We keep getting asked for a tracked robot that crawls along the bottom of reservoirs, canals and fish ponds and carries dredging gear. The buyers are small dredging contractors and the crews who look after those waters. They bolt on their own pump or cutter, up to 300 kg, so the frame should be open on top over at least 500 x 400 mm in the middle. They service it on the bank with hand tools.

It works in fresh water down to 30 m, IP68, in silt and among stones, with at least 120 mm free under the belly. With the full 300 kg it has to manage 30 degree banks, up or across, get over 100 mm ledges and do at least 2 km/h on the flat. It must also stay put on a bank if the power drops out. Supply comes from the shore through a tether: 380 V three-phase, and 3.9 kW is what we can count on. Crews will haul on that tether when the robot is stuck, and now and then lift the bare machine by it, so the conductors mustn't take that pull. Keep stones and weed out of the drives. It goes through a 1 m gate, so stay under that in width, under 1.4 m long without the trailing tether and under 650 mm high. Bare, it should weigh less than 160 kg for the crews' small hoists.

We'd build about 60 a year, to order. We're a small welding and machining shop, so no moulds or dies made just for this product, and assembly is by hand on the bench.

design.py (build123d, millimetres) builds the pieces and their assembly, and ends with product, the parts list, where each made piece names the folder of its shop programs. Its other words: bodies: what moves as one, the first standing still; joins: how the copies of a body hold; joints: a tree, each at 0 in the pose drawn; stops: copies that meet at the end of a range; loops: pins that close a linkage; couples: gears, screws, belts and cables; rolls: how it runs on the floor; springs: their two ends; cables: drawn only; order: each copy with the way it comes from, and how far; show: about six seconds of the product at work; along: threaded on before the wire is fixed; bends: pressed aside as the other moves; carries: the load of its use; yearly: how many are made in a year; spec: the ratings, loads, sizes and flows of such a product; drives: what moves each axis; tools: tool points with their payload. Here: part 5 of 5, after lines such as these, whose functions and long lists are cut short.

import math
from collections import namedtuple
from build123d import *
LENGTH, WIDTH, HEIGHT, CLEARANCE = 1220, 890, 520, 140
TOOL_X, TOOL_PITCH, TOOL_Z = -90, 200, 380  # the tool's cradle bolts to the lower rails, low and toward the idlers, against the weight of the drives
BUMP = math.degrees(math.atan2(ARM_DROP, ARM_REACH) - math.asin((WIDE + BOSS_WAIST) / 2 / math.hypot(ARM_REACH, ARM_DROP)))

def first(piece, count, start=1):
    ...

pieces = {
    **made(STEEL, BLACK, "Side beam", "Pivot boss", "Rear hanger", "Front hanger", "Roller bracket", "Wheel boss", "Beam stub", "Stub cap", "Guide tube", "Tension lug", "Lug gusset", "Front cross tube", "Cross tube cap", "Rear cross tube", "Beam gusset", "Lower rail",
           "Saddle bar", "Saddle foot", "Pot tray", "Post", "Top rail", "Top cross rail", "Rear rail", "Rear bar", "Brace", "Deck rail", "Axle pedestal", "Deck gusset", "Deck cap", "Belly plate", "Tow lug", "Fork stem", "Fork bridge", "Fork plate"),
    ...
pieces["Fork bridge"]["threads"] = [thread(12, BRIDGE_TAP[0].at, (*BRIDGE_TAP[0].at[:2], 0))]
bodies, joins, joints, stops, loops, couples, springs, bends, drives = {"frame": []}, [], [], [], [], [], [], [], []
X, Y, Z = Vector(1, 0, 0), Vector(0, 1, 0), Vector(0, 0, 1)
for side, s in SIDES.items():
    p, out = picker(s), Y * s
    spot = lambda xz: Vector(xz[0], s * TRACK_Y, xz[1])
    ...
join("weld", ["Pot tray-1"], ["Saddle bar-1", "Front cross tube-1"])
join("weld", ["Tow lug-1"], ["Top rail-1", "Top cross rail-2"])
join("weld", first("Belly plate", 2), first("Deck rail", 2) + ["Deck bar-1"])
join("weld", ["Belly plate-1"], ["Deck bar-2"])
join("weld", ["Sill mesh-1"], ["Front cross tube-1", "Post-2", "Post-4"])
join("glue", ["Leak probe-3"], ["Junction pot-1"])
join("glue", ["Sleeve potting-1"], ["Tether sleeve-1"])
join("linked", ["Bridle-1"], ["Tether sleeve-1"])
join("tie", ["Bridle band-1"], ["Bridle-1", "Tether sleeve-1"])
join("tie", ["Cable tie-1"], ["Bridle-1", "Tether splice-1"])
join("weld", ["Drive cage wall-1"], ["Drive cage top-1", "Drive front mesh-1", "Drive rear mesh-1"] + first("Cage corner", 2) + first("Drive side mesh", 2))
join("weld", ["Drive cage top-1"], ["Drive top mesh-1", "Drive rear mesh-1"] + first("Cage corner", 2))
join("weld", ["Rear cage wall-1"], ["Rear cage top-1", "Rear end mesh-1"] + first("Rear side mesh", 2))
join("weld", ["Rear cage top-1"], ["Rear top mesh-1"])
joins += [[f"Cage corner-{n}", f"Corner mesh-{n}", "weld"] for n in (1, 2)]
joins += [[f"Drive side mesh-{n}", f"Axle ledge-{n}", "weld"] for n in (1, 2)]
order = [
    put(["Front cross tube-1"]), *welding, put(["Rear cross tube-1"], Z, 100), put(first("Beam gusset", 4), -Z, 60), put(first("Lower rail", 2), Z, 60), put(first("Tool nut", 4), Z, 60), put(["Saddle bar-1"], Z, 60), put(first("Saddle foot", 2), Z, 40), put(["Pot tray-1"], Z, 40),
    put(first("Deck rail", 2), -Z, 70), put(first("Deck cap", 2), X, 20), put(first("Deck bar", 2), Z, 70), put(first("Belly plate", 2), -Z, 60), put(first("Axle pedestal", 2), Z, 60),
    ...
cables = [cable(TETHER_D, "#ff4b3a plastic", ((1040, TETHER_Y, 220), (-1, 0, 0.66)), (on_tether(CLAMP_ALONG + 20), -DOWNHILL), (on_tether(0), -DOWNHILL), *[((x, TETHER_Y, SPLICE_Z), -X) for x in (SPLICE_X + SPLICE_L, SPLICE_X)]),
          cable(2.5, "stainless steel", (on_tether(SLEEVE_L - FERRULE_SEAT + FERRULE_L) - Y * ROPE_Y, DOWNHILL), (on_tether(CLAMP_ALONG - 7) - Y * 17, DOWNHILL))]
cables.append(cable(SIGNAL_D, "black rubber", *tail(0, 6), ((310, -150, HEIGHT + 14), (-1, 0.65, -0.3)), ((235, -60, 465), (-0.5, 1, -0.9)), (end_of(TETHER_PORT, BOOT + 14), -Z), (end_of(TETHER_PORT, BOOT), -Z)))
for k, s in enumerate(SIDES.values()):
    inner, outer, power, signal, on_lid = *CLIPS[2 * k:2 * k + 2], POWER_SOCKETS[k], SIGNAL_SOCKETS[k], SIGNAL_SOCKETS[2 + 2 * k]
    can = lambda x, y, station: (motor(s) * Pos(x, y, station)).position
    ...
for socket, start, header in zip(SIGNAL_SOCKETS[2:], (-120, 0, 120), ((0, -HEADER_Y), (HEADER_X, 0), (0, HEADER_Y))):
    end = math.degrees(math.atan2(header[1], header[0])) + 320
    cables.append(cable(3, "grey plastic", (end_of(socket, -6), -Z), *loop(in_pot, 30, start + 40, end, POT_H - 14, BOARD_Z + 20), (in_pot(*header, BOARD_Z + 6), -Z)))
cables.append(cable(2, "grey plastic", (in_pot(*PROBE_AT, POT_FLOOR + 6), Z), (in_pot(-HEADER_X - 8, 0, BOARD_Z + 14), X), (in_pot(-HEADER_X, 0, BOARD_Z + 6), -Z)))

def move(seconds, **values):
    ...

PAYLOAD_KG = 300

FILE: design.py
product = {
    "name": "Tracked underwater dredging robot",
    "yearly": 60,
    "pieces": pieces, "bodies": bodies, "joins": joins, "joints": joints, "stops": stops, "loops": loops, "couples": couples, "springs": springs, "bends": bends, "drives": drives, "cables": cables, "order": order,
    "tools": [{"on": "Lower rail-1", "at": [TOOL_X, 0, TOOL_Z], "payload_kg": PAYLOAD_KG}],  # the middle of the pump or cutter in the open bay, above the four tool nuts of both rails; it brings its own lead from the shore
    "carries": [{"on": first(rail, 2), "newtons": 10 * PAYLOAD_KG} for rail in ("Lower rail", "Top rail")],
    # the sprockets drive the tracks, which lie on the floor, and all eight road wheels roll inside them
    "rolls": {"along": [1, 0, 0], "wheels": [["left rear wheel", "Road wheel-1"], ["right rear wheel", "Road wheel-9"]], "driven_by": "left rear wheel"},
    "show": [move(2, sprocket=-450), move(0.6, sprocket=-315, front_arm=BUMP), move(0.6, sprocket=-180, rear_arm=BUMP), move(0.6, sprocket=-45, rear_arm=0, front_arm=0), move(1.2, sprocket=270), move(1, sprocket=0)],
    "spec": {"size": [None, WIDTH, None], "grams": 120000, "volts": 380, "watts": 3900, "ip": 68,
             "loads": [{"joint": "left sprocket", "newton_metres": 120}, {"on": "Idler-1", "newtons": 4200, "way": [0.9, 0, -0.4]},
                       {"on": "Tow lug-1", "newtons": 3500, "way": list(X)}, {"on": "Tow lug-1", "newtons": 1400, "way": list(Z)},  # both tracks' rated pull, and lifting the bare robot
                       {"on": "Tool nut-2", "newtons": 2850, "way": list(-Z)}, {"on": "Tool nut-1", "newtons": 1400, "way": list(Z)}]},  # the tool's weight, with that pull against it at ground level
}
